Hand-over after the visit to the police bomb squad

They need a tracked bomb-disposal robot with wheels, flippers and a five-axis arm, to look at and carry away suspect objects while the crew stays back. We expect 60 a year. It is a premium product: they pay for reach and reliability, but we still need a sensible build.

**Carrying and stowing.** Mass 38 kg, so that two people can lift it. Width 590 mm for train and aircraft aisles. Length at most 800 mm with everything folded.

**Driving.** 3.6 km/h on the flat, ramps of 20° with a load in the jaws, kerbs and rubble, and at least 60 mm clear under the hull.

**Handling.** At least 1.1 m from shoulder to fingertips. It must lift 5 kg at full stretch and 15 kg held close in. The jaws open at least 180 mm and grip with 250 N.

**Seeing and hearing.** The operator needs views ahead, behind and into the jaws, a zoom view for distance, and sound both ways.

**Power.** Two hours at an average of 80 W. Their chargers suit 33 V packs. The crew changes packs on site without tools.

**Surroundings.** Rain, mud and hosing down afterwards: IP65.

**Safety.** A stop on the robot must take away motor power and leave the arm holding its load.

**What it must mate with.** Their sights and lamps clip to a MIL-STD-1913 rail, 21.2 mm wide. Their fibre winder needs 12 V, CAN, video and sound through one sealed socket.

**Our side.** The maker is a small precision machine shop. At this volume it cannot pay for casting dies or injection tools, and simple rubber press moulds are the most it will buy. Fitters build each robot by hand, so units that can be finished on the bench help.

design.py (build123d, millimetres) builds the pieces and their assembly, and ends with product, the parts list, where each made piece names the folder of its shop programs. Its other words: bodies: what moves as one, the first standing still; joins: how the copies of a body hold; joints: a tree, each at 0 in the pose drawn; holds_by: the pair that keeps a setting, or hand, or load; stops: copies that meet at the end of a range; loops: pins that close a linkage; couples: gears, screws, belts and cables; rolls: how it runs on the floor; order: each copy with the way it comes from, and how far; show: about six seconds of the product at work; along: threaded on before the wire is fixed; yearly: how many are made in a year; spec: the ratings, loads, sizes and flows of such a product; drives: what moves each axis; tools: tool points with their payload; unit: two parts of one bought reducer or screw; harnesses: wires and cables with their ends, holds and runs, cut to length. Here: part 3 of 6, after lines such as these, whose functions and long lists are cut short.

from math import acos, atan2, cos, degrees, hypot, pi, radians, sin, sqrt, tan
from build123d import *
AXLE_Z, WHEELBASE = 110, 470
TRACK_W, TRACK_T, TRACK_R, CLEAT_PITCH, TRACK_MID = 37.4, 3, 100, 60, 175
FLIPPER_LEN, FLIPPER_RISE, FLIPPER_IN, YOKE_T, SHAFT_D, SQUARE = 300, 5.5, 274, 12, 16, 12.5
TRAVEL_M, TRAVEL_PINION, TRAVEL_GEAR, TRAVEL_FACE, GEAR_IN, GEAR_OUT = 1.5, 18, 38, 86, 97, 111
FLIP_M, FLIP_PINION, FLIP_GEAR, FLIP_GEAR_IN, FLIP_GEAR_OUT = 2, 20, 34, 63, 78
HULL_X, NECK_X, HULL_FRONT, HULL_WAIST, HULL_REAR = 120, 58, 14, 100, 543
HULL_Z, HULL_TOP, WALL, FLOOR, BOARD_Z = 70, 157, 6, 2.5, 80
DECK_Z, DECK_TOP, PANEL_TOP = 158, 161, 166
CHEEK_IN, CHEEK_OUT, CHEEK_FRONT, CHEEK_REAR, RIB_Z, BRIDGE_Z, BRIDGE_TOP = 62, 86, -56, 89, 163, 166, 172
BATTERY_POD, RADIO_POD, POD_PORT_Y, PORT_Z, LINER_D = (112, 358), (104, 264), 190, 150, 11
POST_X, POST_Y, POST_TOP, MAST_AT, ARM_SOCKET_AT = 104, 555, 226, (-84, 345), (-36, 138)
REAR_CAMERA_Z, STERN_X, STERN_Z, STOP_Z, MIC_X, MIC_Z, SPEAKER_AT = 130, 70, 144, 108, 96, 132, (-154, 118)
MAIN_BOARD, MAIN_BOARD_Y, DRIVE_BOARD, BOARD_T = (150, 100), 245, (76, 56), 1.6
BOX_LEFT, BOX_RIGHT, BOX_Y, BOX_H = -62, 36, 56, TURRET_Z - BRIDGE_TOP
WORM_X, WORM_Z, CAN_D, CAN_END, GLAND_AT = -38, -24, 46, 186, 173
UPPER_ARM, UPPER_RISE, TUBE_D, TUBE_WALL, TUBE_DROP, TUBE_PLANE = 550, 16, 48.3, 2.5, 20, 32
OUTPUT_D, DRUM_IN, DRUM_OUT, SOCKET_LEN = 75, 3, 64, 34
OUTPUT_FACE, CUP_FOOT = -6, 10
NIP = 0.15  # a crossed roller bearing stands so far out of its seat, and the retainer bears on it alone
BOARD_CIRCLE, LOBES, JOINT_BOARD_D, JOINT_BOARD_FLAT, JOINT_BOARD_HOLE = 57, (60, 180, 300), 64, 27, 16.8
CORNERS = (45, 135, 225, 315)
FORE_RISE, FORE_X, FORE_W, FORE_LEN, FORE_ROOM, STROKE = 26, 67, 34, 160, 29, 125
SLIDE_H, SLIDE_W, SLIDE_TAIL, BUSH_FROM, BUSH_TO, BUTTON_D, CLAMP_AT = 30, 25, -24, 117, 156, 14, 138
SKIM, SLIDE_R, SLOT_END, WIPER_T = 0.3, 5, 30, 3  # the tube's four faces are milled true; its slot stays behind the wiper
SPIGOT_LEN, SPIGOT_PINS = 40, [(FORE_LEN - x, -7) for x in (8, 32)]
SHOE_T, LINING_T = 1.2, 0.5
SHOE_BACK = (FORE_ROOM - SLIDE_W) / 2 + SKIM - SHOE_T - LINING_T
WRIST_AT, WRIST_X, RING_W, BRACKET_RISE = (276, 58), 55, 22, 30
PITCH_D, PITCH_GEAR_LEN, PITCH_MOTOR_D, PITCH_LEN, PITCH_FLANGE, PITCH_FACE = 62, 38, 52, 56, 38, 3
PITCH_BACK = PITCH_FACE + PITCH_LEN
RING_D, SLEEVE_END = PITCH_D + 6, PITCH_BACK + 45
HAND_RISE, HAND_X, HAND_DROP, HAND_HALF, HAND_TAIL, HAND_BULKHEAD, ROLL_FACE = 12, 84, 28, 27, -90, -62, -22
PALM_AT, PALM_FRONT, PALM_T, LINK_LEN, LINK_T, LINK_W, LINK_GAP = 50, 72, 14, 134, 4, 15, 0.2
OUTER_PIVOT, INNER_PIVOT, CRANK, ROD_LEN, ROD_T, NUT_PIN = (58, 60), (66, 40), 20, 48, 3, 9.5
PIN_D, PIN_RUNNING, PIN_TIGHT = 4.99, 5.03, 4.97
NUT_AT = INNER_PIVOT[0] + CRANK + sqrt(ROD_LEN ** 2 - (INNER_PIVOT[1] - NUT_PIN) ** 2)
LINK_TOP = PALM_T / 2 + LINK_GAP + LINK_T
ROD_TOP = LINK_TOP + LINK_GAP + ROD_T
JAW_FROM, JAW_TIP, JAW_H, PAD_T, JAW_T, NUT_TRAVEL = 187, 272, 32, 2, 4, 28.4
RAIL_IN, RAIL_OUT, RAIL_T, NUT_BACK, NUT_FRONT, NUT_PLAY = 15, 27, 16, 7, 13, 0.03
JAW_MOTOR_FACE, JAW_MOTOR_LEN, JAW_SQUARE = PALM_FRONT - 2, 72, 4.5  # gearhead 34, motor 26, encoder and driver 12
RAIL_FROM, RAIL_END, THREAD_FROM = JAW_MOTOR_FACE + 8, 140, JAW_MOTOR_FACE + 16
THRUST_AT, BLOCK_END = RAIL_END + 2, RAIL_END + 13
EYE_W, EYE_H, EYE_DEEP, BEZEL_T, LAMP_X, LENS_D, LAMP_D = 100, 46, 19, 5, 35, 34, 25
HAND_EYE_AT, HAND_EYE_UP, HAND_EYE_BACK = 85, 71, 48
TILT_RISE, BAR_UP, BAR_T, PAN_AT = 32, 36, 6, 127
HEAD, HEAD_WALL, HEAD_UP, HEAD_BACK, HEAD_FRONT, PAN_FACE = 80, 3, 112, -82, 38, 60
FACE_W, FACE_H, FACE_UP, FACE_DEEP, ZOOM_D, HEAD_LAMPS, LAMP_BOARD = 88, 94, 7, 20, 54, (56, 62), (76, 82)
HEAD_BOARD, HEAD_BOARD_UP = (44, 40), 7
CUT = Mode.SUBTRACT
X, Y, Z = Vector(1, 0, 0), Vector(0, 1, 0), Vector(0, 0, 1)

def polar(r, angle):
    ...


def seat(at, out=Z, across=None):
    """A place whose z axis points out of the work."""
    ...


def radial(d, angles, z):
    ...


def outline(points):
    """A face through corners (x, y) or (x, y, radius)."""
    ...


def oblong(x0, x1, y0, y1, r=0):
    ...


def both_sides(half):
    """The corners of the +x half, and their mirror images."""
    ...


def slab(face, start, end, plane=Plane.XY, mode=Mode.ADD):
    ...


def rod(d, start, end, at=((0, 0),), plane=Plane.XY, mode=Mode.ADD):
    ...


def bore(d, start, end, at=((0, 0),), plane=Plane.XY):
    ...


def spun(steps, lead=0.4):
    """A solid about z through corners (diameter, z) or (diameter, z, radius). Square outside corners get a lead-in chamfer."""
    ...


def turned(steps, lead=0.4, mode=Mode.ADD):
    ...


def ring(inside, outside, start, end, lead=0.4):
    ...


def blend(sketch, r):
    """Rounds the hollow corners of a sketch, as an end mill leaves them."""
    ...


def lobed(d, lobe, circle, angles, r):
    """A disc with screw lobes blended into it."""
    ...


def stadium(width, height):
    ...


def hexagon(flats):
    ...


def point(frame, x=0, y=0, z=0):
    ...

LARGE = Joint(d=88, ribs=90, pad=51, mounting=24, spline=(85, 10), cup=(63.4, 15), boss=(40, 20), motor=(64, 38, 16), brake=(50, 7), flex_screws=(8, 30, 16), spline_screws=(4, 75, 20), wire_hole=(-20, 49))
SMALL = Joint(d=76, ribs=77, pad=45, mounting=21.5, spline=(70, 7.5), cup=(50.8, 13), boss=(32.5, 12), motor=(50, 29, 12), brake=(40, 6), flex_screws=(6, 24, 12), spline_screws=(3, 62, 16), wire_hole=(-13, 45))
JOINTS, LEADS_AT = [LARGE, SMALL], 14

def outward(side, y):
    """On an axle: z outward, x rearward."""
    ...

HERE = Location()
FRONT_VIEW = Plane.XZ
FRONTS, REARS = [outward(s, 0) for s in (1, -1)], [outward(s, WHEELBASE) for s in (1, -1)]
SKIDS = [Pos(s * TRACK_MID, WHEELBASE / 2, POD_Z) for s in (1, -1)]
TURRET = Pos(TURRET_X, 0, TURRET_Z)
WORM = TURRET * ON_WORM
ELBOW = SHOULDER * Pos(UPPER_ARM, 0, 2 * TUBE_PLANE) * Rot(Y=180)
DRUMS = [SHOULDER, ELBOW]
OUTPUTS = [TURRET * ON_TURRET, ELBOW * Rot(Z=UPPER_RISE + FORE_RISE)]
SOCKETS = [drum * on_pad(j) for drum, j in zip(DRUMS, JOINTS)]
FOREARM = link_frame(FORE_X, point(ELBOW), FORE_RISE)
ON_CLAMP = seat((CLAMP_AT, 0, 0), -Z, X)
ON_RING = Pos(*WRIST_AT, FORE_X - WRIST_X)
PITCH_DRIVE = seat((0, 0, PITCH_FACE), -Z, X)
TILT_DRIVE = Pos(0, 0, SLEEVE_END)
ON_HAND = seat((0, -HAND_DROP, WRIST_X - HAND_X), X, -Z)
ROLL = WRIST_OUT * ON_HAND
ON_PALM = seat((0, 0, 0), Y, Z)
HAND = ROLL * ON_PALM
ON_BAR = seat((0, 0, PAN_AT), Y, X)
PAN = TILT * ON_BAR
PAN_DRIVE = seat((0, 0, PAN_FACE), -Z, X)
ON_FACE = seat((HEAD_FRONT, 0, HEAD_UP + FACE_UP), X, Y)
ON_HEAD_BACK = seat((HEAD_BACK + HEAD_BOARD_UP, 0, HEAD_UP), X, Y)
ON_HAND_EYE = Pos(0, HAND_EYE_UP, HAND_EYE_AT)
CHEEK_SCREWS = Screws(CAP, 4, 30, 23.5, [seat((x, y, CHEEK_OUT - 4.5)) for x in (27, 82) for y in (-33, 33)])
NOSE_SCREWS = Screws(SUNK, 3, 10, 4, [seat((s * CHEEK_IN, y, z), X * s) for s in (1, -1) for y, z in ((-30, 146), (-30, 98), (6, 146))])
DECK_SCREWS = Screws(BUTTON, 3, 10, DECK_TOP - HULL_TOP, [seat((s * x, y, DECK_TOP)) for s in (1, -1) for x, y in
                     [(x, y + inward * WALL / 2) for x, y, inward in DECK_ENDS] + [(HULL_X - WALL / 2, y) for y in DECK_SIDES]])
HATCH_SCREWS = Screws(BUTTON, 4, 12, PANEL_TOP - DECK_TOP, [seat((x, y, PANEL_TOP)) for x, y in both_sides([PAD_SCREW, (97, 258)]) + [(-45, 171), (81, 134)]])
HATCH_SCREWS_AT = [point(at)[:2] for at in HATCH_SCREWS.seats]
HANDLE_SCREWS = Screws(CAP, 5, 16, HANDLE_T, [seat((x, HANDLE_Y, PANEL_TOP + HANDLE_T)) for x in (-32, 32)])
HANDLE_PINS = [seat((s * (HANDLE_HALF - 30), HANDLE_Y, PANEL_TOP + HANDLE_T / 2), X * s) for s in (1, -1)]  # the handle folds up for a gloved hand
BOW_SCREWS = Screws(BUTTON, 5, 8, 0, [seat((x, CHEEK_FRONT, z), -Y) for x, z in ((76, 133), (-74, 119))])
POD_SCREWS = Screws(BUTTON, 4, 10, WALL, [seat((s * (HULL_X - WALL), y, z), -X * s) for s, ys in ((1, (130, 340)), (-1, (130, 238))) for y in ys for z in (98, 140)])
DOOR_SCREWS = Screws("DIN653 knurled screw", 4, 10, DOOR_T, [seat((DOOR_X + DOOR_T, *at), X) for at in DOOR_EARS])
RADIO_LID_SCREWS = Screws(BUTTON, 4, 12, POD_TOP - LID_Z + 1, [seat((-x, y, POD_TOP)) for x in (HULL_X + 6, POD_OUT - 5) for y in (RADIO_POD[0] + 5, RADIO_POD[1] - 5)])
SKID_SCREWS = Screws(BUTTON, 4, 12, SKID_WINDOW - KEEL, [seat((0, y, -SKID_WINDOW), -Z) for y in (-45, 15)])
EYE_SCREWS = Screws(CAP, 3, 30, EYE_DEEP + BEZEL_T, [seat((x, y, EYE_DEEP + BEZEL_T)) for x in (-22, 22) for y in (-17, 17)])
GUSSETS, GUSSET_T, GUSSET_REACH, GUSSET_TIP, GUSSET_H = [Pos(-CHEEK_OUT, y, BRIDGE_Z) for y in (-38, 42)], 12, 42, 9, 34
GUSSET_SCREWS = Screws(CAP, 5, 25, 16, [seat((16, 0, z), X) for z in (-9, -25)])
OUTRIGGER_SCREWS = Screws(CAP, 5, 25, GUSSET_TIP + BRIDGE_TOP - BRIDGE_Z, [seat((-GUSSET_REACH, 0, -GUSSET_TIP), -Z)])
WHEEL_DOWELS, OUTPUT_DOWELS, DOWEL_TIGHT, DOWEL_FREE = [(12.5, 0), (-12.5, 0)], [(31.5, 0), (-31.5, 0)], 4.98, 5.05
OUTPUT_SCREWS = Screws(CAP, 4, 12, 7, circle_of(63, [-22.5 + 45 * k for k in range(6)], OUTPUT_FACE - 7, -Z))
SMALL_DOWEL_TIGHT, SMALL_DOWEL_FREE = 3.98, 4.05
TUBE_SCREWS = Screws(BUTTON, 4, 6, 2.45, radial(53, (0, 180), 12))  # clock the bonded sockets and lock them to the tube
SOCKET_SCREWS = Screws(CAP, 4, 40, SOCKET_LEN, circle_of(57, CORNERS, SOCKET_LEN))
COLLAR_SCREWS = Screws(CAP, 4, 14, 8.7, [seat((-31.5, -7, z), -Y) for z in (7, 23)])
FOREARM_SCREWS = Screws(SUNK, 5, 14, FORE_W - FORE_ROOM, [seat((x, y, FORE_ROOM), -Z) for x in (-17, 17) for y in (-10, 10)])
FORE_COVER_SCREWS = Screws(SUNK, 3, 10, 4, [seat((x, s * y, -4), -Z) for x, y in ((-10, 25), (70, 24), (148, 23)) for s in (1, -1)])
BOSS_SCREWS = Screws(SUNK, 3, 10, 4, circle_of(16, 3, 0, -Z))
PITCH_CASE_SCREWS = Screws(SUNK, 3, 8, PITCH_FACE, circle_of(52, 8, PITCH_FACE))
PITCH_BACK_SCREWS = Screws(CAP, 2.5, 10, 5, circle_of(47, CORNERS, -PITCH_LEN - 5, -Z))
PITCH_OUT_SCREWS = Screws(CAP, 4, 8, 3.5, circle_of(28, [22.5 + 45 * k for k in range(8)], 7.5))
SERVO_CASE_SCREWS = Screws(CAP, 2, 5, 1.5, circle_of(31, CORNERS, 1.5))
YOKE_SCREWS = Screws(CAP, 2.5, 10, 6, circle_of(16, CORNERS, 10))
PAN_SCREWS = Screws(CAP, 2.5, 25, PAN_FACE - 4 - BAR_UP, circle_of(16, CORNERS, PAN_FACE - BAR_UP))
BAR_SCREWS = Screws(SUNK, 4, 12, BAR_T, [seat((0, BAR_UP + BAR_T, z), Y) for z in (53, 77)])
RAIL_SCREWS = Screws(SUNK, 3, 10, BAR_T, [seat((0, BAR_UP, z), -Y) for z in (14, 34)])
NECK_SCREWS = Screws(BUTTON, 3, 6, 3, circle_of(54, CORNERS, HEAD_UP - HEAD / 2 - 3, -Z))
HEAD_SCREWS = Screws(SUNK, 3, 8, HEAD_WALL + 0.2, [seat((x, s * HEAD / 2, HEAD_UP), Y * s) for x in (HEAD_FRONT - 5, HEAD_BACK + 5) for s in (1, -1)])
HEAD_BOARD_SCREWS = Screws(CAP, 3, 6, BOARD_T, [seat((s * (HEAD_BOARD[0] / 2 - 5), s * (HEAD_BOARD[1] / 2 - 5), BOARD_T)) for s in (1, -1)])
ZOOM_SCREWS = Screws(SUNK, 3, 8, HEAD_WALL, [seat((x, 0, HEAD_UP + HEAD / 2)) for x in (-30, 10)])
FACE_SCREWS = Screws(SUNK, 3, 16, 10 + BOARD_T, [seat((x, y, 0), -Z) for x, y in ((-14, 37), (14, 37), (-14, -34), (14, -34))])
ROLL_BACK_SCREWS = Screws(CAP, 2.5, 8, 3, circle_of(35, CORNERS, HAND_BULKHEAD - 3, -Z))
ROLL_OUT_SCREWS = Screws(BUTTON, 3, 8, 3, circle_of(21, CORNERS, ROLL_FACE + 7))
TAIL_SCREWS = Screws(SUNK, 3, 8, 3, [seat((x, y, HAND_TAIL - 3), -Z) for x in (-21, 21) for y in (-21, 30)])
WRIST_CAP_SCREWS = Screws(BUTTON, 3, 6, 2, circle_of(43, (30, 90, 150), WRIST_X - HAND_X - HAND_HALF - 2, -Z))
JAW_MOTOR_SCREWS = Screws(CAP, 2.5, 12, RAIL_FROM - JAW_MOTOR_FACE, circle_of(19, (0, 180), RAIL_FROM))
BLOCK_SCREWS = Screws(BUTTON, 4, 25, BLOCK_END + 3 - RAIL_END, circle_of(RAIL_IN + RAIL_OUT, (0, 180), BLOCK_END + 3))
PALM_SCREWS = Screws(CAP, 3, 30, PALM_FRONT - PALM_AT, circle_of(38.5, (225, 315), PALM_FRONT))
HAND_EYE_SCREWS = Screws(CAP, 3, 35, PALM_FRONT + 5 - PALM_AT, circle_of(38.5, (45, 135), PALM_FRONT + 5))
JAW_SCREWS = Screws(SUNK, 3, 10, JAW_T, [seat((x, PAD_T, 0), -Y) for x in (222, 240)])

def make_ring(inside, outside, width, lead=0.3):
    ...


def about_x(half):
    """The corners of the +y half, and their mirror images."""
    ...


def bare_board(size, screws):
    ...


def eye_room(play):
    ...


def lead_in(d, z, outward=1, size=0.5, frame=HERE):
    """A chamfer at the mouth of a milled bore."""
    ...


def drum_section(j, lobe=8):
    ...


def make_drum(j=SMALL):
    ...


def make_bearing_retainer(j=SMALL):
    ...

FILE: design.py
def make_drum_cap(j=SMALL):
    dome = j.d - 6
    with BuildPart() as p:
        slab(drum_section(j), DRUM_OUT, DRUM_OUT + 3)
        turned([(0, DRUM_OUT + 3), (dome, DRUM_OUT + 3, 0), (dome, j.cap_end, 4), (0, j.cap_end)])
        turned([(0, DRUM_OUT), (dome - 3, DRUM_OUT), (dome - 3, j.cap_end - 1.5, 2.5), (0, j.cap_end - 1.5)], 0, CUT)
        j.cap_screws.clear()
    return p.part


def make_output_hub(j=SMALL):
    shoulder = DRUM_IN - NIP  # under the shim
    with BuildPart() as p:
        turned([(10.1, OUTPUT_FACE), (OUTPUT_D, OUTPUT_FACE), (OUTPUT_D, -0.8), (54, -0.8), (54, shoulder, 0), (50, shoulder), (50, 10.8), (45, 10.8), (45, 8), (10.1, 8)])
        bore(DOWEL_TIGHT, OUTPUT_FACE, 0, OUTPUT_DOWELS)
        bore(SMALL_DOWEL_TIGHT, OUTPUT_FACE, 8, j.flex_dowels)
        OUTPUT_SCREWS.tap(through=5.2)
        j.flex_screws.tap()
    return p.part


def make_clamp_disc(j=SMALL):
    with BuildPart() as p:  # clamps the bearing's inner ring and pilots the flexspline
        turned([(11, 8), (44.94, 8), (44.94, 11), (54, 11), (54, 12.1), (j.boss, 12.1), (j.boss, CUP_FOOT), (11, CUP_FOOT)], 0.3)
        bore(SMALL_DOWEL_FREE, 8, CUP_FOOT, j.flex_dowels)
        j.flex_screws.clear()
    return p.part


def make_flexspline(j=SMALL):
    boss, floor, rim = j.boss - 0.06, j.cup_at - 0.6, j.carrier_at - 0.5
    with BuildPart() as p:
        turned([(j.boss_hole, CUP_FOOT), (boss, CUP_FOOT), (boss, floor), (j.cup, floor), (j.cup, rim), (j.cup - 1.2, rim), (j.cup - 1.2, j.cup_at), (j.boss_hole, j.cup_at)], 0.3)
        bore(SMALL_DOWEL_FREE, CUP_FOOT, j.cup_at, j.flex_dowels)
        j.flex_screws.clear()
    return p.part


def make_circular_spline(j=SMALL):
    with BuildPart() as p:
        ring(j.cup + 0.4, j.bore - 0.04, j.spline_at, j.carrier_at)
        j.spline_screws.clear()
    return p.part


def make_wave_generator(j=SMALL):
    with BuildPart() as p:
        turned([(14, j.hub_at), (23, j.hub_at), (23, j.spline_at + 1.5), (36, j.spline_at + 1.5), (36, j.spline_at), (j.cup - 1.4, j.spline_at), (j.cup - 1.4, j.carrier_at - 0.7), (14, j.carrier_at - 0.7)])
        slab(oblong(6.5, 8, -3, 3), j.hub_at + 1, j.carrier_at - 2)
    return p.part


def make_rotor_shaft(j=SMALL):
    front, step, back, end = j.carrier_at - 0.7, j.carrier_at + 6, j.brake_at + 0.3, j.brake_end + 1.6
    with BuildPart() as p:
        turned([(11, j.hub_at), (13.97, j.hub_at), (13.97, front), (15.01, front), (15.01, step), (18, step), (18, j.stack_end), (15.01, j.stack_end), (15.01, back), (13.97, back), (13.97, end), (11, end)], 0.3)
        for ends in ((j.hub_at, front), (back, end)):  # flats for the wave generator and the brake disc
            slab(oblong(6.48, 8, -4, 4), *ends, mode=CUT)
    return p.part


def make_cable_tube(j=SMALL):
    return make_ring(8.4, 10, j.tube_end - OUTPUT_FACE, 0)


def carrier_section(j):
    return lobed(j.stator + 3.4, 7, j.lobe_circle, LOBES, 3.5)


def make_motor_carrier(j=SMALL):
    flange = j.carrier_at + 2.5
    with BuildPart() as p:
        ring(21.5, j.bore - 0.06, j.carrier_at, flange, 0)
        slab(carrier_section(j), flange, j.carrier_end)
        bore(j.stator, flange, j.carrier_end)
        rod(28, flange, j.carrier_at + 6)
        bore(24, j.carrier_at + 1, j.carrier_at + 6)  # seat for 6802
        lead_in(j.stator, j.carrier_end, size=0.4)
        slab(Rot(Z=LEADS_AT) * oblong(j.stator / 2 - 5, j.stator / 2 + 5, -3.5, 3.5), j.stack_end - 4.5, j.carrier_end, mode=CUT)  # the stator's leads slide in with it
        j.spline_screws.clear()
        j.plate_screws.tap()
    return p.part


def make_brake_plate(j=SMALL):
    with BuildPart() as p:
        slab(carrier_section(j), j.carrier_end, j.brake_at)
        rod(j.stator - 0.04, j.carrier_end - 1, j.carrier_end)
        rod(28, j.stack_end, j.carrier_end)
        bore(24, j.stack_end, j.stack_end + 5)  # seat for 6802
        bore(21.5, j.stack_end, j.brake_at)
        lead_in(24, j.stack_end, -1, 0.4)
        j.plate_screws.clear()
        j.brake_screws.tap(through=3.5)
        if j.board_screws is not j.plate_screws:
            j.board_screws.tap(through=3.5)
    return p.part


def make_shoulder_drum():
    return make_drum(LARGE)


def make_shoulder_bearing_retainer():
    return make_bearing_retainer(LARGE)


def make_shoulder_drum_cap():
    return make_drum_cap(LARGE)


def make_shoulder_output_hub():
    return make_output_hub(LARGE)


def make_shoulder_clamp_disc():
    return make_clamp_disc(LARGE)


def make_shoulder_rotor_shaft():
    return make_rotor_shaft(LARGE)


def make_shoulder_cable_tube():
    return make_cable_tube(LARGE)


def make_shoulder_motor_carrier():
    return make_motor_carrier(LARGE)


def make_shoulder_brake_plate():
    return make_brake_plate(LARGE)


def make_stator(j=SMALL):
    with BuildPart() as p:
        ring(j.rotor + 1, j.stator - 0.06, j.stack_at, j.stack_end, 0.3)
        coil = Solid.extrude(Plane.YZ.offset(j.rotor / 2 + 1.5) * oblong(-3.4, 3.4, j.stack_at - 2.5, j.stack_end + 2.2, 2.4), X * ((j.stator - j.rotor) / 2 - 3))
        add([Rot(Z=30 * k) * coil for k in range(12)])
    return p.part


def make_rotor(j=SMALL):
    return make_ring(18.06, j.rotor, j.stack - 1)


def make_brake(j=SMALL):
    with BuildPart() as p:
        slab(lobed(j.brake, 8, j.brake + 6, (120, 240), 2), j.brake_at, j.brake_at + 1.5)
        rod(j.brake, j.brake_at, j.brake_end)
        bore(19.4, j.brake_at, j.brake_end)
        bore(j.brake - 5, j.brake_at + 0.8, j.brake_at + 2.2)
        j.brake_screws.clear()
    return p.part


def make_brake_disc(j=SMALL):
    with BuildPart() as p:
        ring(14, 19, j.brake_at + 0.3, j.brake_end - 0.3, 0.3)
        slab(oblong(6.5, 8, -3, 3), j.brake_at + 1, j.brake_end - 1)
        ring(18, j.brake - 6, j.brake_at + 0.9, j.brake_at + 2.1, 0)
    return p.part


def make_board_spacer(j=SMALL):
    return make_ring(2.7, 5, j.board_at - j.brake_at, 0)


def make_joint_board():
    with BuildPart() as p:
        ring(JOINT_BOARD_HOLE, JOINT_BOARD_D, 0, BOARD_T, 0)
        slab(oblong(JOINT_BOARD_FLAT, 40, -30, 30), 0, BOARD_T, mode=CUT)
        bore(2.7, 0, BOARD_T, [polar(BOARD_CIRCLE / 2, a) for a in LOBES])
    return p.part


def make_tube_socket():
    with BuildPart() as p:
        slab(lobed(53, 8, 57, CORNERS, 5.5), 0, SOCKET_LEN)
        bore(TUBE_D + 0.2, 2, SOCKET_LEN)
        bore(TUBE_D - 2 * TUBE_WALL, 0, 2)
        lead_in(TUBE_D + 0.2, SOCKET_LEN)
        SOCKET_SCREWS.clear()
        TUBE_SCREWS.clear()
    return p.part


def make_arm_tube():
    length = UPPER_ARM - LARGE.pad - SMALL.pad - 4
    with BuildPart() as p:
        ring(TUBE_D - 2 * TUBE_WALL, TUBE_D, 0, length, 0)
        TUBE_SCREWS.tap(Pos(0, 0, -2), Pos(0, 0, length + 2) * Rot(X=180), through=TUBE_WALL + 0.5, early=0.5)
    return p.part


def make_tool_collar():
    with BuildPart() as p:
        with BuildSketch() as s:
            Circle(TUBE_D / 2 + 2.5)
            add(oblong(-37, 0, -8, 8, 1))
            blend(s, 5.5)
        extrude(amount=30)
        bore(TUBE_D, 0, 30)
        slab(oblong(-38, 0, -1.7, 1.7), 0, 30, mode=CUT)
        COLLAR_SCREWS.clear(sunk=6)
        COLLAR_SCREWS.tap(through=12)
    return p.part


# ================================================================ Forearm and telescope (x forward, y up, z from the cover's seat)
def make_elbow_flange():
    face = FORE_X - point(ELBOW)[0] + OUTPUT_FACE
    eye = polar(52, 92)
    with BuildPart() as p:
        rod(80, FORE_W, face - 3)
        with BuildSketch(Plane.XY.offset(face - 3)) as s:
            Circle(44)
            with Locations(eye):
                Circle(20)
            blend(s, 25)
        extrude(amount=7.5)
        bore(26, FORE_W, face + 5, [polar(54, 92)])
        bore(OUTPUT_D + 0.1, face, face + 5)
        bore(12, FORE_W, face)
        bore(DOWEL_FREE, face - 5.5, face, OUTPUT_DOWELS)
        OUTPUT_SCREWS.clear(Pos(0, 0, face - OUTPUT_FACE), sunk=4)
        FOREARM_SCREWS.tap(through=face - FORE_W)
    return p.part


def forearm_side():
    with BuildSketch() as s:
        Circle(33)
        add(outline([polar(33, -88), (FORE_LEN, -27), (FORE_LEN, 27), polar(33, 88)]))
    return s.sketch


def make_forearm():
    half = SLIDE_H / 2 + 2
    with BuildPart() as p:
        slab(forearm_side(), 0, FORE_W)
        slab(oblong(SLIDE_TAIL - 4, FORE_LEN + 10, -half, half, 5.5), 0, FORE_ROOM, mode=CUT)
        slab(oblong(BUSH_FROM, BUSH_TO, -half - 2, half + 2, 5.5), 0, FORE_ROOM, mode=CUT)
        bore(12, FORE_ROOM, FORE_W)
        FOREARM_SCREWS.clear()
        FORE_COVER_SCREWS.tap()
    return p.part


def make_forearm_cover():
    with BuildPart() as p:
        slab(forearm_side(), -4, 0)
        bore(8.5, -4, 0, [(CLAMP_AT, 0)])
        BOSS_SCREWS.clear(ON_CLAMP)
        FORE_COVER_SCREWS.clear()
    return p.part


def slide_section(grow, r):
    return oblong(-SLIDE_H / 2 - grow, SLIDE_H / 2 + grow, (FORE_ROOM - SLIDE_W) / 2 - grow, (FORE_ROOM + SLIDE_W) / 2 + grow, r)


def shoe_outline(play=0):
    return oblong(CLAMP_AT - 13 - play, CLAMP_AT + 13 + play, -10 - play, 10 + play, 5.2 + play)


def make_guide_bush():
    with BuildPart() as p:
        slab(oblong(BUSH_FROM, BUSH_TO, -SLIDE_H / 2 - 3.95, SLIDE_H / 2 + 3.95, 5.6), 0, FORE_ROOM)
        slab(slide_section(0.1 - SKIM, 3.5), BUSH_FROM, BUSH_TO, Plane.YZ, CUT)
        slab(shoe_outline(0.3), 0, 3, mode=CUT)
    return p.part

def make_clamp_shoe():
    with BuildPart() as p:  # spreads the screw's 1 kN over the tube
        slab(shoe_outline(), SHOE_BACK, SHOE_BACK + SHOE_T)
    return p.part


def make_shoe_lining():
    with BuildPart() as p:
        slab(shoe_outline(), SHOE_BACK + SHOE_T, SHOE_BACK + SHOE_T + LINING_T)
    return p.part


BUTTON_AT = BUSH_FROM - STROKE - BUTTON_D / 2
BUTTONS = [seat((BUTTON_AT, 0, (FORE_ROOM - SLIDE_W) / 2 + SKIM), -Z)] + [seat((BUTTON_AT, s * (SLIDE_H / 2 - SKIM), FORE_ROOM / 2), Y * s) for s in (1, -1)]


def skimmed_section(grow=0):
    return slide_section(grow, SLIDE_R + grow) & slide_section(grow - SKIM, 0)


def make_telescope_tube():
    with BuildPart() as p:
        slab(skimmed_section() - slide_section(-2, SLIDE_R - 2), SLIDE_TAIL, FORE_LEN, Plane.YZ)
        slab(oblong(SLIDE_TAIL - 10, SLOT_END, -8, 8, 5.5), FORE_ROOM - 5, FORE_ROOM, mode=CUT)
        for at in BUTTONS:
            bore(7, -2, 0, plane=Plane(at))
        bore(SMALL_DOWEL_FREE, 0, FORE_ROOM, SPIGOT_PINS)
    return p.part


def make_wiper():
    with BuildPart() as p:  # greased, and squeezed between the tube and the forearm's mouth
        slab(slide_section(2.2, 0) - skimmed_section(-0.1), BUSH_TO, BUSH_TO + WIPER_T, Plane.YZ)
    return p.part


def make_guide_button():
    with BuildPart() as p:
        turned([(0, SKIM - 3), (7.09, SKIM - 3), (7.09, 0), (BUTTON_D, 0), (BUTTON_D, 1.9 + SKIM), (0, 1.9 + SKIM)], 0.3)
    return p.part


def make_clamp_boss():
    with BuildPart() as p:
        turned([(8.5, 4), (22, 4), (22, 22), (29, 22), (29, 40), (8, 40, 0), (8, 24), (8.5, 24)])
        slab(oblong(-20, 20, -20, 20) - hexagon(27), 22, 40, mode=CUT)
        BOSS_SCREWS.tap()
    return p.part


def make_clamp_knob():
    with BuildPart() as p:
        turned([(0, -SHOE_BACK), (8, -SHOE_BACK), (8, 43), (22, 43), (22, 54), (16, 58), (16, 66, 3), (0, 66)])
        bore(5, 43, 58, [polar(12, 45 * k) for k in range(8)])
    return p.part


BRACKET_PORT, PORT_D = FORE_LEN + 6, 6.4


def o_ring_gland(d, frame):
    """The hole for an actuator's output, with a recess for an O-ring of 1 that the case closes"""
    add(frame * spun([(0, 0), (d + 1.7, 0), (d + 1.7, 1.3), (d + 0.3, 1.3), (d + 0.3, 4), (0, 4)], 0), mode=CUT)


def make_wrist_bracket():
    near, arm = FORE_W - RING_W, Pos(*WRIST_AT) * Rot(Z=BRACKET_RISE)
    along = lambda x, y, *r: (*point(arm, x, y)[:2], *r)
    with BuildPart() as p:
        with BuildSketch(Plane.XY.offset(near)) as s:
            add(outline([(FORE_LEN, -27), (FORE_LEN + 12, -27), along(0, -22), along(0, 23), (FORE_LEN + 16, 27), (FORE_LEN, 27)]))
            with Locations(WRIST_AT):
                Circle(RING_D / 2)
            blend(s, 12)
        extrude(amount=RING_W)
        slab(oblong(FORE_LEN, FORE_LEN + 12, -27, 27), 0, near)
        slab(slide_section(-2.2, SLIDE_R - 2), FORE_LEN - SPIGOT_LEN, FORE_LEN, Plane.YZ)  # bonded and cross-pinned
        bore(SMALL_DOWEL_TIGHT, 0, FORE_ROOM, SPIGOT_PINS)
        middle, x, y = -67, 33, 19
        for corners in (((-x + 4, y), (x - 4, y), (0, 2)), ((-x + 4, 2 - y), (0, 0), (x - 4, 2 - y)), ((-x, y - 1), (-2.5, 1), (-x, 3 - y)), ((x, y - 1), (x, 3 - y), (2.5, 1))):
            slab(outline([along(middle + u, v + 1, 2.2) for u, v in corners]), FORE_W - 8, FORE_W, mode=CUT)
        bore(PITCH_D, near + PITCH_FACE, FORE_W, [WRIST_AT])
        o_ring_gland(PITCH_FLANGE, ON_RING * PITCH_DRIVE)
        lead_in(PITCH_D, RING_W, frame=ON_RING)
        bore(12, FORE_LEN - SPIGOT_LEN, BRACKET_PORT + 4.5, [(3, FORE_ROOM / 2)], Plane.YZ)  # cable way
        bore(PORT_D, -28, -3, [(BRACKET_PORT, FORE_ROOM / 2)], FRONT_VIEW)
        PITCH_CASE_SCREWS.clear(ON_RING * PITCH_DRIVE)
    return p.part


# ================================================================ Wrist
def actuator_case(d, length, flange, shaft):
    """The mounting face is z = 0, and the case lies behind it."""
    turned([(flange + 0.2, 0), (d, 0), (d, -length), (shaft + 0.2, -length), (shaft + 0.2, -6), (flange + 0.2, -6)])


def actuator_output(length, flange, shaft, hole):
    turned([(hole, 4), (flange, 4), (flange, -5.9), (shaft, -5.9), (shaft, -length), (hole, -length)])


def make_pitch_actuator():
    with BuildPart() as p:
        actuator_case(PITCH_MOTOR_D - 0.04, PITCH_LEN, PITCH_FLANGE, 13)
        turned([(PITCH_FLANGE + 4, 0, 0), (PITCH_D - 0.04, 0), (PITCH_D - 0.04, -PITCH_GEAR_LEN), (PITCH_FLANGE + 4, -PITCH_GEAR_LEN, 0)])
        PITCH_CASE_SCREWS.tap()
        PITCH_BACK_SCREWS.tap()
    return p.part


def make_pitch_output():
    with BuildPart() as p:
        actuator_output(PITCH_LEN, PITCH_FLANGE, 13, 10)
        PITCH_OUT_SCREWS.tap()
    return p.part


def make_camera_servo():
    with BuildPart() as p:
        actuator_case(35.96, 26, 22, 9.5)
        SERVO_CASE_SCREWS.tap()
    return p.part


def make_camera_servo_output():
    with BuildPart() as p:
        actuator_output(26, 22, 9.5, 7.5)
        PAN_SCREWS.tap()
    return p.part


def make_roll_actuator():
    with BuildPart() as p:
        actuator_case(44.9, ROLL_FACE - HAND_BULKHEAD, 29, 10)
        ROLL_BACK_SCREWS.tap(Pos(0, 0, -ROLL_FACE))
    return p.part


def make_roll_output():
    with BuildPart() as p:
        actuator_output(ROLL_FACE - HAND_BULKHEAD, 29, 10, 8)
        ROLL_OUT_SCREWS.tap(Pos(0, 0, -ROLL_FACE))
    return p.part


def make_slip_ring():
    with BuildPart() as p:
        turned([(8.2, 0), (12.44, 0), (12.44, -15), (0, -15), (0, -10), (8.2, -10)], 0.3)
    return p.part


def make_slip_ring_rotor():
    with BuildPart() as p:
        turned([(0, -9.9), (7.95, -9.9), (7.95, 4), (0, 4)], 0.3)
    return p.part


SLEEVE_PORT = radial(41, [190], PITCH_BACK + 12)[0]


def make_wrist_sleeve():
    step, end = PITCH_FACE + PITCH_GEAR_LEN + 0.3, PITCH_BACK + 2
    with BuildPart() as p:
        turned([(PITCH_D + 0.1, RING_W + 0.1), (PITCH_D + 4, RING_W + 0.1), (PITCH_D + 4, step + 2), (PITCH_MOTOR_D + 4, step + 2), (PITCH_MOTOR_D + 4, end), (39, end), (39, PITCH_BACK),
                (PITCH_MOTOR_D + 0.4, PITCH_BACK), (PITCH_MOTOR_D + 0.4, step), (PITCH_D + 0.1, step)])
        PITCH_BACK_SCREWS.clear(PITCH_DRIVE)
    return p.part


def make_tilt_housing():
    with BuildPart() as p:
        turned([(36, PITCH_BACK + 0.2), (38.94, PITCH_BACK + 0.2), (38.94, PITCH_BACK + 2), (56, PITCH_BACK + 2), (56, PITCH_BACK + 5), (41, PITCH_BACK + 5),
                (41, SLEEVE_END + 3.6), (0, SLEEVE_END + 3.6), (0, SLEEVE_END), (36, SLEEVE_END)])
        o_ring_gland(22, TILT_DRIVE)
        bore(10, -4, 1, plane=Plane(SLEEVE_PORT))
        SERVO_CASE_SCREWS.clear(TILT_DRIVE, sunk=2.1)
        PITCH_BACK_SCREWS.clear(PITCH_DRIVE)
    return p.part


def make_wrist_housing():
    near, far, barrel = -1, WRIST_X - HAND_X - HAND_HALF, Plane(ON_HAND)
    with BuildPart() as p:
        slab(outline([(HAND_TAIL, -HAND_DROP - 26), (28, -HAND_DROP - 26), (28, 28, 28), (-28, 28, 20), (-36, 8, 9), (HAND_TAIL, 8)]), far, near)
        chamfer([e for e in p.edges().filter_by(Axis.X) if e.center().Y < -HAND_DROP], 3)
        bore(45, HAND_BULKHEAD, 28, plane=barrel)
        bore(49, 24.5, 28, plane=barrel)  # for the lip seal
        slab(outline(both_sides([(13, -23, 6), (23, -13, 6), (23, 20, 6), (11, 33, 6)])), HAND_TAIL, HAND_BULKHEAD - 3, barrel, CUT)
        bore(12.5, HAND_TAIL, HAND_BULKHEAD, [(0, 0), (0, -14.5)], barrel)
        bore(9, HAND_TAIL, 0, [(0, HAND_DROP + 0.5)], barrel)
        bore(36, far, -4.5)
        bore(10, far, near)
        PITCH_OUT_SCREWS.clear(PITCH_DRIVE)
        ROLL_BACK_SCREWS.clear(ON_HAND)
        TAIL_SCREWS.tap(ON_HAND)
        WRIST_CAP_SCREWS.tap()
    return p.part


def make_wrist_cap():
    face = WRIST_X - HAND_X - HAND_HALF
    with BuildPart() as p:
        rod(52, face - 2, face)
        WRIST_CAP_SCREWS.clear()
    return p.part


def make_tail_cover():
    with BuildPart() as p:
        slab(oblong(-HAND_HALF - 1, HAND_HALF, -26, 36, 5), HAND_TAIL - 3, HAND_TAIL)
        TAIL_SCREWS.clear()
    return p.part


# ================================================================ Gripper
HAND_PORT, HAND_PORT_D = 34, 5.5


def make_jaw_housing():
    with BuildPart() as p:
        turned([(9, ROLL_FACE + 4), (44, ROLL_FACE + 4), (44, PALM_AT), (33, PALM_AT), (33, ROLL_FACE + 7), (9, ROLL_FACE + 7, 0)])
        bore(HAND_PORT_D, -23, 0, [(0, HAND_PORT)], FRONT_VIEW)
        ROLL_OUT_SCREWS.clear()
        PALM_SCREWS.tap()
        HAND_EYE_SCREWS.tap()
    return p.part


def make_jaw_motor():
    f = JAW_MOTOR_FACE
    with BuildPart() as p:
        turned([(6.1, f - 8), (6.1, f + 1), (12.96, f + 1), (12.96, f), (26, f), (26, f - 34), (25, f - 34), (25, f - 36), (26, f - 36), (26, f - JAW_MOTOR_LEN), (0, f - JAW_MOTOR_LEN), (0, f - 8)])
        JAW_MOTOR_SCREWS.tap()
    return p.part


def square_end(start, end):
    half = JAW_SQUARE / 2 - 0.02
    slab(oblong(-5, 5, -5, 5) - oblong(-half, half, -half, half), start, end, mode=CUT)


def make_jaw_motor_shaft():
    with BuildPart() as p:
        rod(6, JAW_MOTOR_FACE - 7.9, JAW_MOTOR_FACE + 8.5)
        square_end(JAW_MOTOR_FACE + 2, THREAD_FROM)
    return p.part


def make_jaw_coupling():
    with BuildPart() as p:  # floats between the two squares, and keeps the thrust from the gearhead
        turned([(0, JAW_MOTOR_FACE + 2.2), (11, JAW_MOTOR_FACE + 2.2), (11, THREAD_FROM - 0.2), (0, THREAD_FROM - 0.2)])
        slab(oblong(-JAW_SQUARE / 2, JAW_SQUARE / 2, -JAW_SQUARE / 2, JAW_SQUARE / 2), JAW_MOTOR_FACE, THREAD_FROM, mode=CUT)
    return p.part


def make_lead_screw():
    start, collar = THREAD_FROM - 7, THRUST_AT + 11
    with BuildPart() as p:
        turned([(0, start), (6, start), (6, THREAD_FROM), (8, THREAD_FROM + 1), (8, collar), (12, collar), (12, collar + 4), (0, collar + 4)])
        square_end(start, THREAD_FROM)
    return p.part


def bearing_block_plan():
    return outline(both_sides([(RAIL_OUT, -RAIL_T / 2, 2), (RAIL_OUT, RAIL_T / 2, 2), (8, 14, 6)]) + [(-8, -14, 6), (8, -14, 6)])


def make_bearing_block():
    with BuildPart() as p:  # its tongue stands between the rails
        slab(bearing_block_plan(), RAIL_END - 2, BLOCK_END)
        for s in (1, -1):
            slab(oblong(s * (RAIL_IN - 0.02), s * 30, -15, 15), RAIL_END - 2, RAIL_END, mode=CUT)
        bore(22, THRUST_AT, BLOCK_END)  # thrust bearing 8 x 22 x 11
        bore(18.5, RAIL_END - 2, THRUST_AT)
        lead_in(22, BLOCK_END, size=0.4)
        BLOCK_SCREWS.clear()
    return p.part


def make_bearing_cover():
    with BuildPart() as p:
        slab(bearing_block_plan(), BLOCK_END, BLOCK_END + 3)
        bore(14, BLOCK_END, BLOCK_END + 3)
        BLOCK_SCREWS.clear()
    return p.part


def make_palm():
    to_roll = ON_PALM.inverse()
    wing = [(PALM_AT, 68, 6), (65, 68, 6), (PALM_FRONT + 1.5, 43, 6), (PALM_FRONT + 1.5, RAIL_OUT, 3.2), (RAIL_FROM, RAIL_OUT)]
    with BuildPart() as p:
        slab(outline(wing + [(x, -y, *r) for x, y, *r in reversed(wing)]), -PALM_T / 2, PALM_T / 2)
        slab(oblong(-22, 22, -22, 22, 10), PALM_AT, PALM_FRONT, Plane.YZ)
        slab(outline(about_x([(PALM_AT, RAIL_OUT), (RAIL_END, RAIL_OUT), (RAIL_END, RAIL_IN), (RAIL_FROM, RAIL_IN, 3.2)])), -RAIL_T / 2, RAIL_T / 2)
        bore(26.5, PALM_AT, JAW_MOTOR_FACE, plane=Plane.YZ)
        bore(13, JAW_MOTOR_FACE, RAIL_FROM, plane=Plane.YZ)  # pilots the gearhead
        JAW_MOTOR_SCREWS.clear(to_roll)
        BLOCK_SCREWS.tap(to_roll)
        bore(PIN_RUNNING, -PALM_T, PALM_T, [(x, s * y) for x, y in (OUTER_PIVOT, INNER_PIVOT) for s in (1, -1)])
        PALM_SCREWS.clear(to_roll)
        HAND_EYE_SCREWS.clear(to_roll)
    return p.part


def flat_link(length, width, thick, running, tight=()):
    with BuildPart() as p:
        slab(Pos(length / 2, 0) * stadium(length + width, width), 0, thick)
        for x in (*running, *tight):
            bore(PIN_TIGHT if x in tight else PIN_RUNNING, 0, thick, [(x, 0)])
    return p.part


def make_outer_link():
    return flat_link(LINK_LEN, LINK_W, LINK_T, (0, LINK_LEN))


def make_inner_link():
    return flat_link(LINK_LEN, LINK_W + 2, LINK_T, (0,), (CRANK, LINK_LEN))


def make_push_rod():
    return flat_link(ROD_LEN, 12, ROD_T, (0, ROD_LEN))


def make_jaw_nut():
    with BuildPart() as p:
        slab(oblong(-NUT_BACK, NUT_FRONT, -RAIL_IN - 3, RAIL_IN + 3, 1), -LINK_TOP, LINK_TOP)
        for s in (1, -1):  # greased ways
            slab(oblong(s * (RAIL_IN - NUT_PLAY), s * RAIL_OUT, -RAIL_T / 2 - NUT_PLAY, RAIL_T / 2 + NUT_PLAY), -NUT_BACK, NUT_FRONT, Plane.YZ, CUT)
        bore(8, -NUT_BACK, NUT_FRONT, plane=Plane.YZ)
        bore(PIN_RUNNING, -LINK_TOP, LINK_TOP, [(0, NUT_PIN), (0, -NUT_PIN)])
    return p.part


def clevis_pin(half):
    with BuildPart() as p:  # groove for DIN 6799 4
        turned([(0, half + 1.5), (8, half + 1.5), (8, half), (PIN_D, half), (PIN_D, -half - 0.05), (4, -half - 0.05), (4, -half - 0.85), (PIN_D, -half - 0.85), (PIN_D, -half - 2.4), (0, -half - 2.4)], 0.3)
    return p.part


def make_link_pin():
    return clevis_pin(LINK_TOP)


def make_rod_pin():
    return clevis_pin(ROD_TOP)


FINGER_HEEL, FINGER_TIP = Vector(197, 70), Vector(260, PAD_T + JAW_T + 4)
FINGER_SLOPE = degrees(atan2(FINGER_HEEL.Y - FINGER_TIP.Y, FINGER_TIP.X - FINGER_HEEL.X))
ON_FINGER = seat(FINGER_HEEL * 0.42 + FINGER_TIP * 0.58, Z.cross(FINGER_TIP - FINGER_HEEL), FINGER_TIP - FINGER_HEEL)


def make_finger():
    back = PAD_T + JAW_T
    with BuildPart() as p:
        slab(outline([(181, 66, 6), (FINGER_HEEL.X, FINGER_HEEL.Y, 7), (FINGER_TIP.X, FINGER_TIP.Y, 2), (FINGER_TIP.X, back), (212, back), (192, 34, 8)]), -PALM_T / 2, PALM_T / 2)
        bore(PIN_RUNNING, -PALM_T, PALM_T, [(x + LINK_LEN, y) for x, y in (OUTER_PIVOT, INNER_PIVOT)])
        slab(oblong(-26, 26, -4, 4, 3.2), -2, 0, Plane(ON_FINGER), CUT)
        JAW_SCREWS.tap()
    return p.part


def make_jaw_plate():
    with BuildPart() as p:
        slab(oblong(JAW_FROM, JAW_TIP, -JAW_H / 2, JAW_H / 2, 2), -PAD_T - JAW_T, -PAD_T, FRONT_VIEW)
        JAW_SCREWS.clear()
    return p.part


def make_jaw_pad():
    with BuildPart() as p:
        slab(oblong(JAW_FROM, JAW_TIP, -JAW_H / 2, JAW_H / 2, 2), -PAD_T, 0, FRONT_VIEW)
    return p.part


def make_gripper_camera_body():
    with BuildPart() as p:
        slab(Pos(0, HAND_EYE_UP) * stadium(EYE_W, EYE_H), HAND_EYE_BACK, HAND_EYE_AT)
        chamfer(p.edges().group_by(Axis.Z)[0], 2)
        slab(outline(both_sides([(19, 9, 3), (19, HAND_EYE_UP - EYE_H / 2, 6), (26, HAND_EYE_UP - EYE_H / 2), (26, HAND_EYE_UP)])), PALM_FRONT, PALM_FRONT + 5)
        slab(Pos(0, HAND_EYE_UP) * eye_room(0), HAND_EYE_BACK + 3, HAND_EYE_AT, mode=CUT)
        bore(HAND_PORT_D, HAND_EYE_BACK, HAND_EYE_AT, [(0, HAND_EYE_UP - 10)])
        EYE_SCREWS.tap(ON_HAND_EYE)
        HAND_EYE_SCREWS.clear()
    return p.part


# ================================================================ Main camera
def make_tilt_yoke():
    face = SLEEVE_END + 4
    with BuildPart() as p:
        slab(outline([(-16, -16, 15), (16, -16, 15), (16, BAR_UP), (-16, BAR_UP)]), face, face + 6)
        slab(outline(both_sides([(16, 29.5), (16, BAR_UP)])), 44, face)
        slab(oblong(12.1, 16, BAR_UP, BAR_UP + BAR_T + 2), 44, 88)  # the jaw that squares the bar
        YOKE_SCREWS.clear(TILT_DRIVE)
        BAR_SCREWS.tap(through=6.5)
    return p.part


def make_camera_bar():
    with BuildPart() as p:
        with BuildSketch(Plane(ON_BAR).offset(BAR_UP)) as s:
            Circle(20)
            add(oblong(-12, 12, 0, PAN_AT - 1, 3))
            blend(s, 8)
        extrude(amount=BAR_T)
        BAR_SCREWS.clear()
        RAIL_SCREWS.clear()
        PAN_SCREWS.clear(ON_BAR * PAN_DRIVE)
    return p.part


def make_accessory_rail():
    base = BAR_UP + BAR_T
    with BuildPart() as p:  # MIL-STD-1913
        slab(outline(both_sides([(7.8, base), (7.8, base + 3.4), (10.6, base + 6.2), (7.8, base + 9)])), 2, 46)
        for z in range(9, 44, 10):
            slab(oblong(-11, 11, base + 6, base + 10), z - 2.6, z + 2.6, mode=CUT)
        RAIL_SCREWS.tap()
    return p.part


POST_PORT = BAR_UP + BAR_T + 4


def make_pan_post():
    with BuildPart() as p:
        turned([(8.5, BAR_UP + BAR_T), (38, BAR_UP + BAR_T), (38, BAR_UP + BAR_T + 6), (30, PAN_FACE - 4), (8.5, PAN_FACE - 4)])
        bore(PORT_D, 0, 20, [(0, POST_PORT)], FRONT_VIEW)
        PAN_SCREWS.clear(PAN_DRIVE)
    return p.part


def make_camera_neck():
    top = HEAD_UP - HEAD / 2
    with BuildPart() as p:
        turned([(0, PAN_FACE - 3.6), (40, PAN_FACE - 3.6), (45, top - 3), (62, top - 3), (62, top), (36, top), (36, PAN_FACE), (0, PAN_FACE)])
        o_ring_gland(22, PAN_DRIVE)
        SERVO_CASE_SCREWS.clear(PAN_DRIVE, sunk=2.1)
        NECK_SCREWS.clear()
    return p.part


def head_section(inset, r, up=HEAD_UP):
    half = HEAD / 2 - inset
    return oblong(-half, half, up - half, up + half, r)


def make_head_case():
    with BuildPart() as p:
        slab(head_section(0, 4) - head_section(HEAD_WALL, 1), HEAD_BACK, HEAD_FRONT, Plane.YZ)
        bore(37, PAN_FACE, HEAD_UP)
        NECK_SCREWS.tap(through=HEAD_WALL)
        HEAD_SCREWS.clear()
        ZOOM_SCREWS.clear()
    return p.part


def make_head_back():
    with BuildPart() as p:
        slab(head_section(0, 4), HEAD_BACK - 2, HEAD_BACK, Plane.YZ)
        slab(head_section(HEAD_WALL + 0.2, 3) - head_section(HEAD_WALL + 5.2, 7), HEAD_BACK, HEAD_BACK + 9, Plane.YZ)
        rod(7, -HEAD_BOARD_UP, 0, [point(at)[:2] for at in HEAD_BOARD_SCREWS.seats], Plane(ON_HEAD_BACK))
        HEAD_BOARD_SCREWS.tap(ON_HEAD_BACK)
        HEAD_SCREWS.tap(through=5, pick=slice(2, 4))
    return p.part


def make_head_board():
    return bare_board(HEAD_BOARD, HEAD_BOARD_SCREWS)


FACE_FLUTES = [(s * x, t * y) for s in (1, -1) for t in (1, -1) for x, y in ((FACE_W / 2 + 5.3, 18), (20, FACE_H / 2 + 5.3))]


def make_head_frame():
    with BuildPart() as p:
        slab(oblong(-FACE_W / 2, FACE_W / 2, -FACE_H / 2, FACE_H / 2, 7), 0, 4)
        for s in (1, -1):
            slab(oblong(s * (HEAD / 2 - HEAD_WALL - 5.2), s * (HEAD / 2 - HEAD_WALL - 0.2), -FACE_UP - 36.8, -FACE_UP + 36.8, 2), -9, 0)
        slab(oblong(-29, 29, -28, 28, 8), 0, 4, mode=CUT)
        bore(13, 0, 4, FACE_FLUTES)
        HEAD_SCREWS.tap(ON_FACE.inverse(), through=5, pick=slice(2))
        FACE_SCREWS.clear()
    return p.part


HEAD_LAMPS_AT = [(s * HEAD_LAMPS[0] / 2, t * HEAD_LAMPS[1] / 2) for s in (1, -1) for t in (1, -1)]


def make_head_bezel():
    with BuildPart() as p:
        slab(oblong(-FACE_W / 2, FACE_W / 2, -FACE_H / 2, FACE_H / 2, 7), 4, FACE_DEEP)
        bore(ZOOM_D, 4, FACE_DEEP)
        chamfer(p.edges().group_by(Axis.Z)[-1], 1.5)
        slab(oblong(-LAMP_BOARD[0] / 2 - 2, LAMP_BOARD[0] / 2 + 2, -LAMP_BOARD[1] / 2 - 2, LAMP_BOARD[1] / 2 + 2, 6), 4, 10 + BOARD_T, mode=CUT)
        bore(ZOOM_D + 3, 4, 14)
        bore(13, 4, FACE_DEEP - 2, FACE_FLUTES)
        bore(13, 4, FACE_DEEP, HEAD_LAMPS_AT)
        bore(16, FACE_DEEP - 3, FACE_DEEP, HEAD_LAMPS_AT)
        FACE_SCREWS.tap()
    return p.part


def make_lamp_board():
    with BuildPart() as p:
        slab(oblong(-LAMP_BOARD[0] / 2, LAMP_BOARD[0] / 2, -LAMP_BOARD[1] / 2, LAMP_BOARD[1] / 2, 5), 0, BOARD_T)
        bore(ZOOM_D - 8, 0, BOARD_T)
        bore(3.2, 0, BOARD_T, [point(at)[:2] for at in FACE_SCREWS.seats])
    return p.part


def make_zoom_camera():
    top = HEAD_UP + HEAD / 2 - HEAD_WALL
    with BuildPart() as p:
        slab(oblong(-24, 24, top - 50, top, 3), -46, 28, Plane.YZ)
        add(ON_FACE * spun([(0, -10), (39, -10), (39, 10), (35, 10), (32, 7), (16, 9, 20), (0, 9)], 0))
        ZOOM_SCREWS.tap()
    return p.part


def make_grommet(hole, cable, wall):
    with BuildPart() as p:
        turned([(cable, -wall - 1.5), (hole, -wall - 1.5), (hole + 0.6, -wall), (hole + 0.6, 0), (hole + 2, 0), (hole + 1, 2), (cable, 2)], 0)  # squeezed in its hole
    return p.part


def make_face_plate():
    with BuildPart() as p:
        slab(oblong(1.5 - FACE_W / 2, FACE_W / 2 - 1.5, 1.5 - FACE_H / 2, FACE_H / 2 - 1.5, 5.5), FACE_DEEP, FACE_DEEP + 1)
        bore(ZOOM_D + 3, FACE_DEEP, FACE_DEEP + 1)
        bore(14, FACE_DEEP, FACE_DEEP + 1, HEAD_LAMPS_AT)
    return p.part


def make_dowel(d, length):
    with BuildPart() as p:
        turned([(0, 0), (d, 0), (d, length), (0, length)])
    return p.part


def make_thin_nut():
    with BuildPart() as p:
        slab(hexagon(13), 0, 4)
        turned([(8, 0), (12, 0), (16, 1.1), (16, 2.9), (12, 4), (8, 4)], 0, Mode.INTERSECT)
    return p.part


# ================================================================ Where the copies stand
def stacked(*heights):
    return [Pos(0, 0, z) for z in heights]


def in_joints(frames, height):
    return [at * Pos(0, 0, height(j)) for at, j in zip(frames, JOINTS)]


def sides(name):
    return [f"left {name}", f"right {name}"]


TRACKS = [outward(1, WHEELBASE / 2) * Pos(0, 0, TRACK_MID) * Rot(X=180), outward(1, WHEELBASE / 2) * Pos(0, 0, -TRACK_MID)]
TRAVEL_MESH = Rot(Z=180 / TRAVEL_PINION)
FLIP_MESH = Rot(Z=(180 + FLIPPER_RISE * FLIP_GEAR) / FLIP_PINION)
PANEL_HOLES = [seat((-STERN_X, HULL_REAR, STOP_Z), Y, X), seat((STERN_X, HULL_REAR, STERN_Z), Y, X), Pos(*ARM_SOCKET_AT, DECK_TOP), Pos(*MAST_AT, PANEL_TOP), seat((-STERN_X, HULL_REAR, STERN_Z), Y, X)]
TIE_MOUNTS = [*(seat((s * (x - WALL), y, z), -X * s, Y) for s, x, y, z in ((-1, NECK_X, 94, 146), (-1, HULL_X, 385, 128), (1, HULL_X, 385, 142), (-1, HULL_X, 290, 148), (-1, HULL_X, 400, 149), (1, HULL_X, 320, 135),
                                                                               (-1, HULL_X, 495, 149), (1, HULL_X, 495, 149))),
              TURRET * seat((-12, 22, -BOX_H), Z, (0.55, -0.84, 0)), FOREARM * seat((SLOT_END - 8, 0, FORE_ROOM), -Z, X)]
CAN_PORT = WORM * seat((0, -CAN_D / 2, GLAND_AT), -Y)
POD_PORTS = [seat((s * (HULL_X + 6), y, z), -X * s) for s, y, z in ((1, POD_PORT_Y, PORT_Z), (-1, POD_PORT_Y, PORT_Z), (-1, POD_PORT_Y + 26, PORT_Z - 8))]
CABLE_PORTS = [FOREARM * seat((BRACKET_PORT, 27, FORE_ROOM / 2), Y), PAN * seat((0, -19, POST_PORT), -Y)]
HAND_PORTS = [ROLL * seat((0, 22, HAND_PORT), Y), ROLL * seat((0, HAND_EYE_UP - 10, HAND_EYE_BACK), -Z)]
CABLE_CLIPS = [FOREARM * seat((x, s * (SLIDE_H / 2 - 4.4), 7.4), X, Y) for x, s in ((34, 1), (94, -1))]
ROTOR_BEARINGS = [drum * Pos(0, 0, z) for drum, j in zip(DRUMS, JOINTS) for z in (j.carrier_at + 1, j.stack_end)]
FLEX_DOWELS = [hub * Pos(*at, j.cup_at - 12.1) for hub, j in zip(OUTPUTS, JOINTS) for at in j.flex_dowels]
COLLAR = SOCKETS[1] * Pos(0, 0, SOCKET_LEN + 7)
CLAMP = FOREARM * ON_CLAMP
ROD_ANGLE = degrees(atan2(NUT_PIN - INNER_PIVOT[1], NUT_AT - INNER_PIVOT[0] - CRANK))
LINK_PINS = [HAND * Pos(x + reach, s * y) for reach in (0, LINK_LEN) for s in (1, -1) for x, y in (OUTER_PIVOT, INNER_PIVOT)]
ROD_PINS = [HAND * Pos(x, s * y) for x, y in ((NUT_AT, NUT_PIN), (INNER_PIVOT[0] + CRANK, INNER_PIVOT[1])) for s in (1, -1)]
LINK_PIN_BODIES = ["hand"] * 4 + ["left finger", "left inner link", "right finger", "right inner link"]
ROD_PIN_BODIES = ["jaw nut"] * 2 + sides("inner link")
FRONT_WHEELS, REAR_WHEELS, PINIONS, TIP_ROLLERS = sides("front wheel"), sides("rear wheel"), sides("pinion"), sides("roller")
DRIVEN_LINKS, ROTORS, EYE_BODIES = ["turret", "forearm"], ["shoulder rotor", "elbow rotor"], ["frame", "frame", "hand"]

# For each piece: the units that have it, the body that carries it in each, and its places within a unit.
SITES = {
    # Hull
    "Hull": ([HERE], "frame"),
    "Deck gasket": ([HERE], "frame"),
    "Deck": ([HERE], "frame"),
    "Deck screw": ([HERE], "frame", DECK_SCREWS.seats),
    "Clinch nut": ([HERE], "frame", [Pos(*at, DECK_Z) for at in HATCH_SCREWS_AT]),
    "Hatch gasket": ([HERE], "frame"),
    "Hatch": ([HERE], "frame"),
    "Hatch screw": ([HERE], "frame", HATCH_SCREWS.seats),
    "Handle": ([HERE], "handle"),
    "Handle block": ([HERE], "frame"),
    "Handle pin": ([HERE], "frame", HANDLE_PINS),
    "Handle screw": ([HERE], "frame", HANDLE_SCREWS.seats),
    "Motor plate": ([HERE], "frame"),
    "Cheek plate": ([Pos(-NECK_X - CHEEK_IN, 0, 0)], "frame"),
    "Nose": ([HERE], "frame"),
    "Nose screw": ([HERE], "frame", NOSE_SCREWS.seats),
    "Left cheek": ([HERE], "frame"),
    "Right cheek": ([HERE], "frame"),

    "Cheek screw": (FRONTS, "frame", CHEEK_SCREWS.seats),
    "Bow screw": ([HERE], "frame", BOW_SCREWS.seats),
    "Gusset": (GUSSETS, "frame"),
    "Gusset screw": (GUSSETS, "frame", GUSSET_SCREWS.seats),
    "Outrigger screw": (GUSSETS, "frame", OUTRIGGER_SCREWS.seats),
    "Battery pod": ([HERE], "frame"),
    "Radio pod": ([HERE], "frame"),
    "Pod screw": ([HERE], "frame", POD_SCREWS.seats),
    "Battery gasket": ([HERE], "frame"),
    "Radio gasket": ([HERE], "frame"),
    "Battery door": ([HERE], "frame"),
    "Radio lid": ([HERE], "frame"),
    "Door screw": ([HERE], "frame", DOOR_SCREWS.seats),
    "Radio lid screw": ([HERE], "frame", RADIO_LID_SCREWS.seats),
    "Skid": (SKIDS, "frame"),
    "Skid screw": (SKIDS, "frame", SKID_SCREWS.seats),
